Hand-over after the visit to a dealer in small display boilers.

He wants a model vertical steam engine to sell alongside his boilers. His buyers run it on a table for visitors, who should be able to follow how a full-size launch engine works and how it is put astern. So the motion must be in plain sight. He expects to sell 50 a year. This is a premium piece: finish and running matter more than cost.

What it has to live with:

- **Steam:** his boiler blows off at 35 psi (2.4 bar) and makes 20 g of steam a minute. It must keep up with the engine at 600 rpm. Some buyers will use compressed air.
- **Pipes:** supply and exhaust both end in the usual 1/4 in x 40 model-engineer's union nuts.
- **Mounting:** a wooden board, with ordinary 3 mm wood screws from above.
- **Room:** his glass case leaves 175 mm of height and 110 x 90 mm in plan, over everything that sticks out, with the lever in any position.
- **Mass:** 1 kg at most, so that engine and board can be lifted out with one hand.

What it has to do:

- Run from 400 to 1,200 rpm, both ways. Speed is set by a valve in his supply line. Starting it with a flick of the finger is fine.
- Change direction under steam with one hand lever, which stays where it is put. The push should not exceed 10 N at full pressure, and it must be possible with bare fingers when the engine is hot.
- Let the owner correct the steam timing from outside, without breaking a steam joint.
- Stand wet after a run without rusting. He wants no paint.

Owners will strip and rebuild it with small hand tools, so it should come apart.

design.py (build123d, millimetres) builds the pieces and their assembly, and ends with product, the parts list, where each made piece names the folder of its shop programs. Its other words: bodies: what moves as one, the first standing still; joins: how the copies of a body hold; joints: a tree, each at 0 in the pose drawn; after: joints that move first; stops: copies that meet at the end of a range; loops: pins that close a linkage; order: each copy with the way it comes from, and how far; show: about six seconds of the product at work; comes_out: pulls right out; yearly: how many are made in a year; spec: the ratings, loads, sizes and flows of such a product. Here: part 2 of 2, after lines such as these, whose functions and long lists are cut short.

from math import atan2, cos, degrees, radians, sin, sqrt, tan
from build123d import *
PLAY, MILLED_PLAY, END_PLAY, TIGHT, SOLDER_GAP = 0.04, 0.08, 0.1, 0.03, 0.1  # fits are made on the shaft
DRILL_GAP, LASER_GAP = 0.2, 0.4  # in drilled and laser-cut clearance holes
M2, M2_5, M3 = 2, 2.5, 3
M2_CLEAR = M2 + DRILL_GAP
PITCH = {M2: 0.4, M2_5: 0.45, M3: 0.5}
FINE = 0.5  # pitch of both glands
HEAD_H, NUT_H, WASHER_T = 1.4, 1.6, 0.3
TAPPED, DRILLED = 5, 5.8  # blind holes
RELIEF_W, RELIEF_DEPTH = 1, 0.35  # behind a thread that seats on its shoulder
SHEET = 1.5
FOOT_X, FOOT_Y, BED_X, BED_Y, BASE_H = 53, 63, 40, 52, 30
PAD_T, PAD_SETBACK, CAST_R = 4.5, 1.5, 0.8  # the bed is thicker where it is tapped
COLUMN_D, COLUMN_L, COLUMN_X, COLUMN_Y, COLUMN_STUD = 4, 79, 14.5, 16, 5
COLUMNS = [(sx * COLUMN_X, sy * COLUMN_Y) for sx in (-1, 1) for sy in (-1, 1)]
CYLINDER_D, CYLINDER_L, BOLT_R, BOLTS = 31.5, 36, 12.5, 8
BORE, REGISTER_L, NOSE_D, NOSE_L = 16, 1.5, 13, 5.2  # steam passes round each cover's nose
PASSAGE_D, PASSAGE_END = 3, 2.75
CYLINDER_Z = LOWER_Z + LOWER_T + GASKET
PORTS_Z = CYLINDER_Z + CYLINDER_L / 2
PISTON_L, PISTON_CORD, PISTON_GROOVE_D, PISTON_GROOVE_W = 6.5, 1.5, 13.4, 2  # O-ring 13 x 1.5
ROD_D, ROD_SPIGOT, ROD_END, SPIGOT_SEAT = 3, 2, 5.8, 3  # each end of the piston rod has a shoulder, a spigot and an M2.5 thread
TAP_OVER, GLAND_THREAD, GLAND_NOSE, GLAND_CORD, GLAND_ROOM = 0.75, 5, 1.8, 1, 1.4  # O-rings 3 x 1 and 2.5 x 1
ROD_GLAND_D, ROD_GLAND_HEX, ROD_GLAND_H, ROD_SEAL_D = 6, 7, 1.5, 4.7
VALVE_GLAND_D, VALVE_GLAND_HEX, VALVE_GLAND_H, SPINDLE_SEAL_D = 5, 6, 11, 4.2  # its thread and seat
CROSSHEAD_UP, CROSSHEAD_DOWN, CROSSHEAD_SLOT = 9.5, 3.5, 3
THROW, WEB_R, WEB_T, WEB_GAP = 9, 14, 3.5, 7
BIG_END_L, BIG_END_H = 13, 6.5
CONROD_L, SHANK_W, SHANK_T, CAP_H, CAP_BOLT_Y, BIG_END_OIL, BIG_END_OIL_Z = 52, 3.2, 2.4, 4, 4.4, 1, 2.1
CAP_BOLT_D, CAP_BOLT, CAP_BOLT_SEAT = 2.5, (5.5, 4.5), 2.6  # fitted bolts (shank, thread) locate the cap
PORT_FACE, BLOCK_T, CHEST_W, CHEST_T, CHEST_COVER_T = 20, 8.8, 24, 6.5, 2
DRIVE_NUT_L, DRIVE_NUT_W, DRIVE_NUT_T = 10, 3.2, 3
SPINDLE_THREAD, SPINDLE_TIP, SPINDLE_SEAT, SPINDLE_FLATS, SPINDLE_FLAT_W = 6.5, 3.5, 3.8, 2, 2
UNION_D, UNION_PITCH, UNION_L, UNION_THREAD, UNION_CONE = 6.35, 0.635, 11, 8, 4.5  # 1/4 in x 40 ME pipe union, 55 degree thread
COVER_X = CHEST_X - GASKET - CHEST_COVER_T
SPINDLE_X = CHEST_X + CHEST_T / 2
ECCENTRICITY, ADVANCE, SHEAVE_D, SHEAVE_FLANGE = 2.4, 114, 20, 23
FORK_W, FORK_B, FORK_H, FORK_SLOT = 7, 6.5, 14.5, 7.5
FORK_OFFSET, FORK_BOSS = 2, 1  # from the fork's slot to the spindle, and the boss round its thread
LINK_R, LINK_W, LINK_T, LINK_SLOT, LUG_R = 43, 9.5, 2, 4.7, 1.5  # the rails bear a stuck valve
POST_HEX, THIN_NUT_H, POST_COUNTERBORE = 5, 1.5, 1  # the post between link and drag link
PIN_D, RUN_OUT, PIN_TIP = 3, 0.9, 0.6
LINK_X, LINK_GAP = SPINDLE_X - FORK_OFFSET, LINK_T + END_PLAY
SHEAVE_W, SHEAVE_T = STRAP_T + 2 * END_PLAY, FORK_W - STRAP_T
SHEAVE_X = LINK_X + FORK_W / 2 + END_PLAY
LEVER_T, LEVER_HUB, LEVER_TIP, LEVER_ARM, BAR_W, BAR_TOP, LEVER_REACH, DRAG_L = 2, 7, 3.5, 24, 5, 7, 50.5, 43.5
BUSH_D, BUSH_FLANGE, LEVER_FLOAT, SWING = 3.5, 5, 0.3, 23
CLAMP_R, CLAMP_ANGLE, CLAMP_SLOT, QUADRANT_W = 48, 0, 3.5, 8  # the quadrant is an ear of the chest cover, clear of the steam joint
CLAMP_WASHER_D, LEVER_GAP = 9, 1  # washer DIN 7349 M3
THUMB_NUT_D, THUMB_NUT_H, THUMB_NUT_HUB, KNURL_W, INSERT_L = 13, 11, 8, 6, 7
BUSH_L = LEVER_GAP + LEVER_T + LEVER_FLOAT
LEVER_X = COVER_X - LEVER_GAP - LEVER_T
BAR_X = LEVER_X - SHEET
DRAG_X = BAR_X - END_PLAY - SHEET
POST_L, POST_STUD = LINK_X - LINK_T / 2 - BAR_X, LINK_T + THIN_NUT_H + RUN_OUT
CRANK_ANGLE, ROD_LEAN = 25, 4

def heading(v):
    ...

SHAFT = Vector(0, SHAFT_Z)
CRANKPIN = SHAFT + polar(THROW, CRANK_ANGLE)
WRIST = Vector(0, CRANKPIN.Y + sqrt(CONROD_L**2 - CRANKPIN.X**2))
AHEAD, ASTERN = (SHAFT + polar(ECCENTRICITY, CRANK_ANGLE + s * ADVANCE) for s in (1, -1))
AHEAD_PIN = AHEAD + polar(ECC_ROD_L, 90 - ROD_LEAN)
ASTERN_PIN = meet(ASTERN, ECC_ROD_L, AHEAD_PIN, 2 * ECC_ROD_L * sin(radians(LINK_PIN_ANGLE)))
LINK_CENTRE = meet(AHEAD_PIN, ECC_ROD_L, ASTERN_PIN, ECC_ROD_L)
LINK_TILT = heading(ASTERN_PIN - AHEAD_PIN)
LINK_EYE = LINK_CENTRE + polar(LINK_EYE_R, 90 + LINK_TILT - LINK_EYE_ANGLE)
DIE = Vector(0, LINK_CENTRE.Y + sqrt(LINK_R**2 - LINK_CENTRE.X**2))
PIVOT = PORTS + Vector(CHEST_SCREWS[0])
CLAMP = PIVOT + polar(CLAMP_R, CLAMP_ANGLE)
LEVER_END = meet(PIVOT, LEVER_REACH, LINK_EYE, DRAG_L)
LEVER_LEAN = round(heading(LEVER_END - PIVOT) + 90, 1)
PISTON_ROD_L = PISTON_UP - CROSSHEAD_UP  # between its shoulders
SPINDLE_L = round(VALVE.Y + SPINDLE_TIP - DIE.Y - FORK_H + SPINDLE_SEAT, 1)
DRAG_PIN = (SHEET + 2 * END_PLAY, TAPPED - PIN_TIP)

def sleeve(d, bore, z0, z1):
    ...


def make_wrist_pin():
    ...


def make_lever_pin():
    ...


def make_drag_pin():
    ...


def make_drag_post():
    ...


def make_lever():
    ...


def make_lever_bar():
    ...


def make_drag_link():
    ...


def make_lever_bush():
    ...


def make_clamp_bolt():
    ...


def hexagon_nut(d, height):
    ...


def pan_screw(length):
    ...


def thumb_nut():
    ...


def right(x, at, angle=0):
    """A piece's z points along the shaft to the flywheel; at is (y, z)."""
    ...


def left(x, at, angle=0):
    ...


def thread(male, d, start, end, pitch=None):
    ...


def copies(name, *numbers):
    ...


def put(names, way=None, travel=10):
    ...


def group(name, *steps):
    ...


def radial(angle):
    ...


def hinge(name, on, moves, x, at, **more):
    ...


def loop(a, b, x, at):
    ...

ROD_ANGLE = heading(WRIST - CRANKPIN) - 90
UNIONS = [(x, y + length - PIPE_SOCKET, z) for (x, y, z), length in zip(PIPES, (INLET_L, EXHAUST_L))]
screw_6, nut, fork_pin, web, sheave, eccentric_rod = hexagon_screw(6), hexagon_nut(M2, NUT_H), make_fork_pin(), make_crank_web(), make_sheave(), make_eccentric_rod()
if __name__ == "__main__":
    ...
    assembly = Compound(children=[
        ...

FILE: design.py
        right(-FORK_W / 2 - END_PLAY, WRIST) * make_wrist_pin(),  # Wrist pin-1
        right(FORK_W / 2, WRIST) * nut,  # Pin nut-4
        right(DRAG_X - END_PLAY, LINK_EYE) * make_drag_pin(),  # Drag pin-1
        right(BAR_X, LINK_EYE) * make_drag_post(),  # Drag post-1

        right(LINK_X + LINK_T / 2, LINK_EYE) * hexagon_nut(M3, THIN_NUT_H),  # Post nut-1
        right(DRAG_X, LEVER_END, heading(LINK_EYE - LEVER_END)) * make_drag_link(),  # Drag link-1
        right(DRAG_X - END_PLAY, LEVER_END) * make_lever_pin(),  # Lever pin-1
        right(LEVER_X, LEVER_END) * nut,  # Pin nut-5
        right(BAR_X, LEVER_END, LEVER_LEAN) * make_lever_bar(),  # Lever bar-1
        right(LEVER_X, PIVOT) * make_lever(),  # Lever-1
        left(COVER_X, PIVOT) * make_lever_bush(),  # Lever bush-1
        left(COVER_X - BUSH_L, PIVOT) * sleeve(5, M2_CLEAR, 0, WASHER_T),  # Pivot washer-1
        left(COVER_X - BUSH_L - WASHER_T, PIVOT) * pan_screw(16),  # Pivot screw-1
        left(COVER_X + CHEST_COVER_T, CLAMP, CLAMP_ANGLE) * make_clamp_bolt(),  # Clamp bolt-1
        left(COVER_X, CLAMP) * sleeve(CLAMP_WASHER_D, M3 + DRILL_GAP, 0, LEVER_GAP),  # Clamp washer-1
        left(LEVER_X, CLAMP) * thumb_nut(),  # Thumb nut-1
    ])

BRASS, BRASS_SHEET, BRONZE = "brass C360", "brass C260", "phosphor bronze"
STAINLESS, SHAFT_STEEL = "stainless steel 303", "stainless steel 420"  # condensate drips on all that runs
MADE = {
    "brass CC754S": ["Base"],
    BRASS_SHEET: ["Sole plate", "Platform", "Chest cover", "Inlet pipe", "Exhaust pipe", "Lever", "Lever bar", "Drag link"],  # half hard
    BRASS: ["Bearing", "Column", "Guide", "Lower cover", "Cylinder", "Top cover", "Piston", "Rod gland", "Flywheel", "Port block", "Valve chest",
            "Union", "Valve nut", "Valve gland", "Valve fork", "Thrust collar", "Eccentric rod", "Link", "Drag post", "Lever bush"],
    BRONZE: ["Crosshead", "Connecting rod", "Big end cap", "Slide valve", "Die block"],
    STAINLESS: ["Crank web", "Sheave", "Piston rod", "Wrist pin", "Fork pin", "Lever pin", "Drag pin", "Cap bolt", "Clamp bolt"],
    SHAFT_STEEL: ["Crankpin", "Eccentric journal", "Flywheel journal", "Valve spindle"],
    "card": ["Cover gasket", "Chest gasket"],  # oiled jointing paper
}
FINISH = {BRONZE: "bronze", STAINLESS: "stainless steel", SHAFT_STEEL: "stainless steel", "card": "card"}

THREADS = {
    "Base": [thread(False, M3, [x, y, BASE_H], [x, y, BASE_H - PAD_T]) for x, y in COLUMNS],
    "Column": [thread(True, M3, [0, 0, -RELIEF_W], [0, 0, -PAD_T])],
    "Lower cover": [thread(False, ROD_GLAND_D, [0, 0, -REGISTER_L], [0, 0, GLAND_THREAD + TAP_OVER - REGISTER_L], FINE)],
    "Rod gland": [thread(True, ROD_GLAND_D, [0, 0, RELIEF_W], [0, 0, GLAND_THREAD], FINE)],
    "Piston rod": [thread(True, M2_5, [0, 0, -ROD_END], [0, 0, -ROD_SPIGOT]), thread(True, M2_5, [0, 0, PISTON_ROD_L + ROD_SPIGOT], [0, 0, PISTON_ROD_L + PISTON_L])],
    "Crosshead": [thread(False, M2_5, [0, 0, CROSSHEAD_DOWN], [0, 0, CROSSHEAD_UP - SPIGOT_SEAT])],
    "Connecting rod": [thread(False, M2, [y, CAP_BOLT_SEAT, 0], [y, BIG_END_H, 0]) for y in (-CAP_BOLT_Y, CAP_BOLT_Y)],
    "Cap bolt": [thread(True, M2, [0, 0, CAP_BOLT[0] + RUN_OUT], [0, 0, sum(CAP_BOLT)])],
    "Drag post": [thread(False, M2, [0, 0, POST_COUNTERBORE], [0, 0, TAPPED]), thread(True, M3, [0, 0, POST_L + RUN_OUT], [0, 0, POST_L + POST_STUD])],
    "Drag pin": [thread(True, M2, [0, 0, DRAG_PIN[0] + RUN_OUT], [0, 0, sum(DRAG_PIN)])],
    "Valve chest": [thread(False, VALVE_GLAND_D, [0, -CYLINDER_L / 2, CHEST_T / 2], [0, GLAND_THREAD + TAP_OVER - CYLINDER_L / 2, CHEST_T / 2], FINE)],
    "Valve gland": [thread(True, VALVE_GLAND_D, [0, 0, RELIEF_W], [0, 0, GLAND_THREAD], FINE)],
    "Valve spindle": [thread(True, M2_5, [0, 0, 0], [0, 0, SPINDLE_THREAD]), thread(True, M2, [0, 0, SPINDLE_L - SPINDLE_THREAD], [0, 0, SPINDLE_L])],
    "Valve nut": [thread(False, M2, [0, 0, -DRIVE_NUT_T / 2], [0, 0, DRIVE_NUT_T / 2])],
    "Valve fork": [thread(False, M2_5, [0, FORK_H, FORK_OFFSET], [0, FORK_H - TAPPED, FORK_OFFSET])],
    "Union": [thread(True, UNION_D, [0, 0, UNION_L - UNION_THREAD + RELIEF_W], [0, 0, UNION_L], UNION_PITCH)],
}
pieces = {name: {"folder": name.lower().replace(" ", "_"), "material": material, "finish": FINISH.get(material, "brass")} for material, names in MADE.items() for name in names}
for name, threads in THREADS.items():
    pieces[name]["threads"] = threads
X, X_, Y, Z, Z_ = (1, 0, 0), (-1, 0, 0), (0, 1, 0), (0, 0, 1), (0, 0, -1)
ALL, EIGHT = (1, 2, 3, 4), range(1, BOLTS + 1)
BAR = 2.4  # working pressure
DOWNSTROKE = {0: 130, -SWING: 0}  # for each end of the lever, a turn of the crank at which steam is over the piston
INLET, OUTLET = ([x, y + UNION_L - 1, z] for x, y, z in UNIONS)
ABOVE, BELOW = ([-(BORE + NOSE_D) / 4, 0, PORTS_Z + s * (CYLINDER_L / 2 - PASSAGE_END)] for s in (1, -1))
LOCKED = [
    *zip(copies("Pin nut", *range(1, 6)), [*copies("Fork pin", 1, 2, 3), "Wrist pin-1", "Lever pin-1"]),
    *[(bolt, "Connecting rod-1") for bolt in copies("Cap bolt", 1, 2)],
    *[(screw, "Cylinder-1") for screw in copies("Lower screw", *EIGHT)],
    *[(screw, "Base-1") for screw in copies("Bearing screw", *ALL) + copies("Column", *ALL)],
    *zip(copies("Column nut", *ALL), copies("Column", *ALL)),
    *zip(copies("Sheave screw", 1, 2), copies("Sheave", 1, 2)),
    ("Flywheel screw-1", "Flywheel-1"), ("Lock nut-1", "Piston rod-1"), ("Crosshead-1", "Piston rod-1"), ("Post nut-1", "Drag post-1"), ("Drag pin-1", "Drag post-1"),
    ("Rod gland-1", "Lower cover-1"), ("Valve gland-1", "Valve chest-1"), ("Pivot screw-1", "Port block-1"),
]

product = {
    "name": "Model vertical steam engine with link reversing gear",
    "yearly": 50,
    "pieces": pieces | {
        "Bearing screw": {"bought": "ISO4017 M2x6", "finish": "stainless steel"},
        # Steam and condensate wet the cover screws; their copper is a 3 micron flash over a nickel strike, for colour only
        "Cover screw": {"bought": "ISO4017 M2x8 stainless A2-70", "finish": "copper", "material": "stainless steel 304"},
        "Lower screw": {"bought": "ISO4017 M2x10", "finish": "stainless steel"},
        "Chest screw": {"bought": "ISO10642 M2x12", "finish": "stainless steel"},
        "Pivot screw": {"bought": "ISO7045 M2x16", "finish": "stainless steel"},
        "Pivot washer": {"bought": "ISO7089 M2", "finish": "brass"},
        "Clamp washer": {"bought": "washer DIN 7349 M3, 9 x 1", "finish": "stainless steel", "material": "stainless steel 304", "grams": 0.44},
        "Flywheel screw": {"bought": "ISO4026 M3x4", "finish": "stainless steel"},
        "Sheave screw": {"bought": "ISO4026 M2x4", "finish": "stainless steel"},
        **{name: {"bought": "ISO4032 M2", "finish": "brass"} for name in ("Column nut", "Pin nut")},
        **{name: {"bought": "ISO4032 M2.5", "finish": "brass"} for name in ("Spindle nut", "Lock nut")},
        "Post nut": {"bought": "ISO4035 M3", "finish": "brass"},
        "Thumb nut": {"bought": "knurled phenolic thumb nut with M3 brass insert, 13 x 11, 150 C", "finish": "black plastic", "material": "bakelite", "grams": 1.9,
                      "threads": [thread(False, M3, [0, 0, 0], [0, 0, INSERT_L])]},
        "Spring pin": {"bought": "spring pin ISO 8752 1.5 x 8", "finish": "stainless steel", "material": "stainless spring steel 301", "grams": 0.07},
        "Piston ring": {"bought": "ORING 13x1.5", "material": "rubber FKM"},
        "Rod seal": {"bought": "ORING 3x1", "material": "rubber FKM"},
        "Spindle seal": {"bought": "ORING 2.5x1", "material": "rubber FKM"},
    },
    "bodies": {
        "frame": ["Sole plate-1", "Base-1"],
        # The thrust collar lies loose on the shaft, and is dragged round by the sheave
        "crank": ["Crankpin-1", "Eccentric journal-1", "Flywheel journal-1", "Flywheel-1", "Flywheel screw-1", "Thrust collar-1",
                  *copies("Crank web", 1, 2), *copies("Spring pin", *ALL), *copies("Sheave", 1, 2), *copies("Sheave screw", 1, 2)],
        "connecting rod": ["Connecting rod-1", "Big end cap-1", *copies("Cap bolt", 1, 2)],
        "piston": ["Piston-1", "Piston ring-1", "Lock nut-1", "Piston rod-1", "Crosshead-1", "Wrist pin-1", "Pin nut-4"],
        # The valve floats on its nut: steam seats it, and water can lift it 0.3
        "valve": ["Slide valve-1", "Valve nut-1", "Valve spindle-1", "Spindle nut-1", "Valve fork-1", "Fork pin-1", "Pin nut-1"],
        "ahead rod": ["Eccentric rod-1", "Fork pin-2", "Pin nut-2"],
        "astern rod": ["Eccentric rod-2", "Fork pin-3", "Pin nut-3"],
        "link": ["Link-1", "Drag post-1", "Post nut-1", "Drag pin-1"],
        "die": ["Die block-1"],
        "drag link": ["Drag link-1"],
        "lever": ["Lever-1", "Lever bar-1", "Lever pin-1", "Pin nut-5", "Clamp washer-1"],
        "clamp bolt": ["Clamp bolt-1"],
        "thumb nut": ["Thumb nut-1"],
    },
    "joins": [
        # Tin-silver soft solder, in jigs: it melts at 221 C, over the steam's 138 C, and leaves the bore true and the brass hard
        *[[a, b, "solder"] for a, b in (("Base-1", "Sole plate-1"), ("Port block-1", "Cylinder-1"), ("Inlet pipe-1", "Valve chest-1"), ("Exhaust pipe-1", "Port block-1"),
                                        ("Union-1", "Inlet pipe-1"), ("Union-2", "Exhaust pipe-1"), ("Lever bar-1", "Lever-1"))],
        # Journals and crankpin are cross-drilled once, through the holes of the webs, when the crank has been pressed true
        *[[a, f"Crank web-{n}", "press"] for n, end in ((1, "Eccentric"), (2, "Flywheel")) for a in (f"{end} journal-1", "Crankpin-1", *copies("Spring pin", n, n + 2))],
        # Thread lock for 150 C, which a tool can undo; it also seals the rod in the piston
        *[[a, b, "glue"] for a, b in LOCKED],
    ],
    "joints": [
        hinge("crank", "frame", "crank", 0, SHAFT, after={"lever": 0}),  # it turns wherever the lever is clamped
        hinge("big end", "crank", "connecting rod", 0, CRANKPIN),
        {"name": "piston", "type": "slide", "on": "frame", "moves": "piston", "at": [0, 0, WRIST.Y], "axis": Z},
        hinge("ahead strap", "crank", "ahead rod", SHEAVE_X - SHEAVE_T - SHEAVE_W / 2, AHEAD),
        hinge("astern strap", "crank", "astern rod", SHEAVE_X - SHEAVE_W / 2, ASTERN),
        hinge("link", "ahead rod", "link", LINK_X, AHEAD_PIN),
        hinge("die", "link", "die", LINK_X, LINK_CENTRE),  # it slides in the curved slot, about the slot's centre
        {"name": "valve", "type": "slide", "on": "frame", "moves": "valve", "at": [SPINDLE_X, 0, CYLINDER_Z], "axis": Z},
        # 0 is full ahead, the other end full astern; the thumb nut draws bolt and lever against the quadrant
        hinge("lever", "frame", "lever", LEVER_X + LEVER_T / 2, PIVOT, range=[-SWING, 0], after={"clamp": 180}, holds_by=["Clamp bolt-1", "Chest cover-1"]),
        hinge("drag link", "lever", "drag link", DRAG_X + SHEET / 2, LEVER_END),
        {"name": "bolt", "type": "slide", "on": "lever", "moves": "clamp bolt", "at": [LEVER_X, CLAMP.X, CLAMP.Y], "axis": X, "range": [0, PITCH[M3] / 2], "after": {"clamp": 180}},  # it floats when slack
        {"name": "clamp", "type": "screw", "on": "clamp bolt", "moves": "thumb nut", "at": [LEVER_X, CLAMP.X, CLAMP.Y], "axis": X_, "pitch": PITCH[M3], "range": [0, 11 * 360], "comes_out": True},
    ],
    "loops": [
        loop("connecting rod", "piston", 0, WRIST),
        loop("astern rod", "link", LINK_X, ASTERN_PIN),
        loop("die", "valve", LINK_X, DIE),
        loop("drag link", "link", DRAG_X + SHEET / 2, LINK_EYE),
    ],
    "stops": [{"joint": "lever", "at": at, "between": ["Clamp bolt-1", "Chest cover-1"]} for at in (-SWING, 0)],
    "order": [
        put("Sole plate-1"), put("Base-1", Z),
        group("crankshaft",
              # Each journal is pressed into its web as that lies flat, indexed by its flats; V-blocks hold the two in line while the crankpin is pressed
              put("Crank web-1"), put("Eccentric journal-1", X_), put("Crankpin-1", X),
              group("flywheel half", put("Crank web-2"), put("Flywheel journal-1", X)), put("@flywheel half", X),
              put(copies("Spring pin", *ALL), radial(CRANK_ANGLE + 90), 20),
              put("Connecting rod-1", radial(ROD_ANGLE + 90), 20), put("Big end cap-1", radial(ROD_ANGLE - 90), 20), put(copies("Cap bolt", 1, 2), radial(ROD_ANGLE - 90), 20),
              put("Bearing-1", X_, 25), put("Bearing-2", X, 45)),
        put("@crankshaft", Z, 20), put(copies("Bearing screw", *ALL), Z, 20), put(copies("Column", *ALL), Z),
        group("cylinder",
              put("Cylinder-1"), put("Port block-1", X_), put("Exhaust pipe-1", Y), put("Union-2", Y), put("Cover gasket-1", Z_),
              # Seal and gland slide up the rod; the piston's nut is tightened against the crosshead's flats before the guide covers them
              group("piston",
                    put("Lower cover-1"), put("Piston rod-1", Z, 25), put("Rod seal-1", Z_, 25), put("Rod gland-1", Z_, 25), put("Crosshead-1", Z_),
                    put("Piston-1", Z), put("Piston ring-1", Z), put("Lock nut-1", Z)),
              put("@piston", Z_, 30), put("Guide-1", Z_, 26), put("Platform-1", Z_, 36), put(copies("Lower screw", *EIGHT), Z_, 12),
              put("Cover gasket-2", Z), put("Top cover-1", Z), put(copies("Cover screw", *EIGHT), Z)),
        put("@cylinder", Z, 40), put(copies("Column nut", 3, 4), Z),
        *[{"put": [f"Column nut-{n}"], "path": [[0, 0, COLUMN_STUD], [0, y, 0]]} for n, (_, y) in enumerate(COLUMNS[:2], 1)],
        put("Wrist pin-1", X_, 14), put("Pin nut-4", X),
        put("Thrust collar-1", X_, 12),
        group("link motion",
              put("Eccentric rod-2"),
              group("astern sheave", put("Sheave-2"), put("Sheave screw-2", radial(CRANK_ANGLE - ADVANCE + 180))), put("@astern sheave", X_),
              put("Eccentric rod-1", X_),
              group("ahead sheave", put("Sheave-1"), put("Sheave screw-1", radial(CRANK_ANGLE + ADVANCE + 180))), put("@ahead sheave", X_),
              put("Link-1", radial(90 + LINK_TILT), 12), put("Fork pin-2", X, 12), put("Pin nut-2", X_), put("Fork pin-3", X_, 12), put("Pin nut-3", X),
              put("Drag post-1", X_), put("Post nut-1", X)),
        # The sheaves' screws are tightened on their flats through the holes in the straps
        put("@link motion", X_, 15), put("Die block-1", X_),
        # The valve is lapped on the port face first
        group("chest",
              put("Valve chest-1"), put("Inlet pipe-1", Y), put("Union-1", Y), put("Valve nut-1", X_), put("Valve spindle-1", Z_, 36),
              put("Spindle seal-1", Z_, 32), put("Valve gland-1", Z_, 32), put("Spindle nut-1", Z_), put("Valve fork-1", Z_), put("Slide valve-1", X), put("Chest gasket-1", X)),
        put("@chest", Z, 60), put("Fork pin-1", X_, 12), {"put": ["Pin nut-1"], "path": [[3, 0, 0], [0, -30, 0]]},
        put("Chest gasket-2", X_), group("cover", put("Chest cover-1"), put("Clamp bolt-1", X, 12)), put("@cover", X_), put(copies("Chest screw", 1, 2, 3), X_, 15),
        put("Clamp washer-1", X_), put("Lever bush-1", X_),
        group("lever", put("Lever-1"), put("Lever bar-1", X_)),
        put("@lever", X_), put("Pivot washer-1", X_), put("Pivot screw-1", X_, 20), put("Thumb nut-1", X_),
        put("Drag link-1", X_), put(["Lever pin-1", "Drag pin-1"], X_, 18), put("Pin nut-5", X, 5),
        put("Flywheel-1", X, 35), put("Flywheel screw-1", radial(CRANK_ANGLE)),
        # Last, on air and with the chest shut, the spindle is turned until both ends admit equally before dead centre, and its nut is locked
    ],
    "spec": {
        "grams": 900,
        "mates": [["Union-1", "1/4-40"], ["Union-2", "1/4-40"]],
        "loads": [{"in": "Cylinder-1", "bar": BAR}, {"in": "Valve chest-1", "bar": BAR}, {"joint": "crank", "newton_metres": 0.45}, {"joint": "lever", "newtons": 39}],
        "work": [{"drive": "crank", "by": "fluid", "out": "piston", "travel": 2 * THROW}],  # steam drives the piston, and the piston the crank
        "flows": [
            {"of": "steam", "bar": BAR, "in": a, "out": b, "open": {"crank": at, "lever": lever}, "shut": {"crank": (at + 180) % 360, "lever": lever}, "bore": 2}
            for lever, down in DOWNSTROKE.items()
            for a, b, at in ((INLET, ABOVE, down), (BELOW, OUTLET, down), (INLET, BELOW, down + 180), (ABOVE, OUTLET, down + 180))
        ],
    },
    "show": [
        {"move": {"crank": 720, "lever": 0}, "seconds": 2.2, "steady": True},
        {"move": {"clamp": 180}, "seconds": 0.3},
        {"move": {"crank": 720, "lever": -SWING}, "seconds": 1},
        {"move": {"clamp": 0}, "seconds": 0.3},
        {"move": {"crank": 0, "lever": -SWING}, "seconds": 2.2, "steady": True},
    ],
}
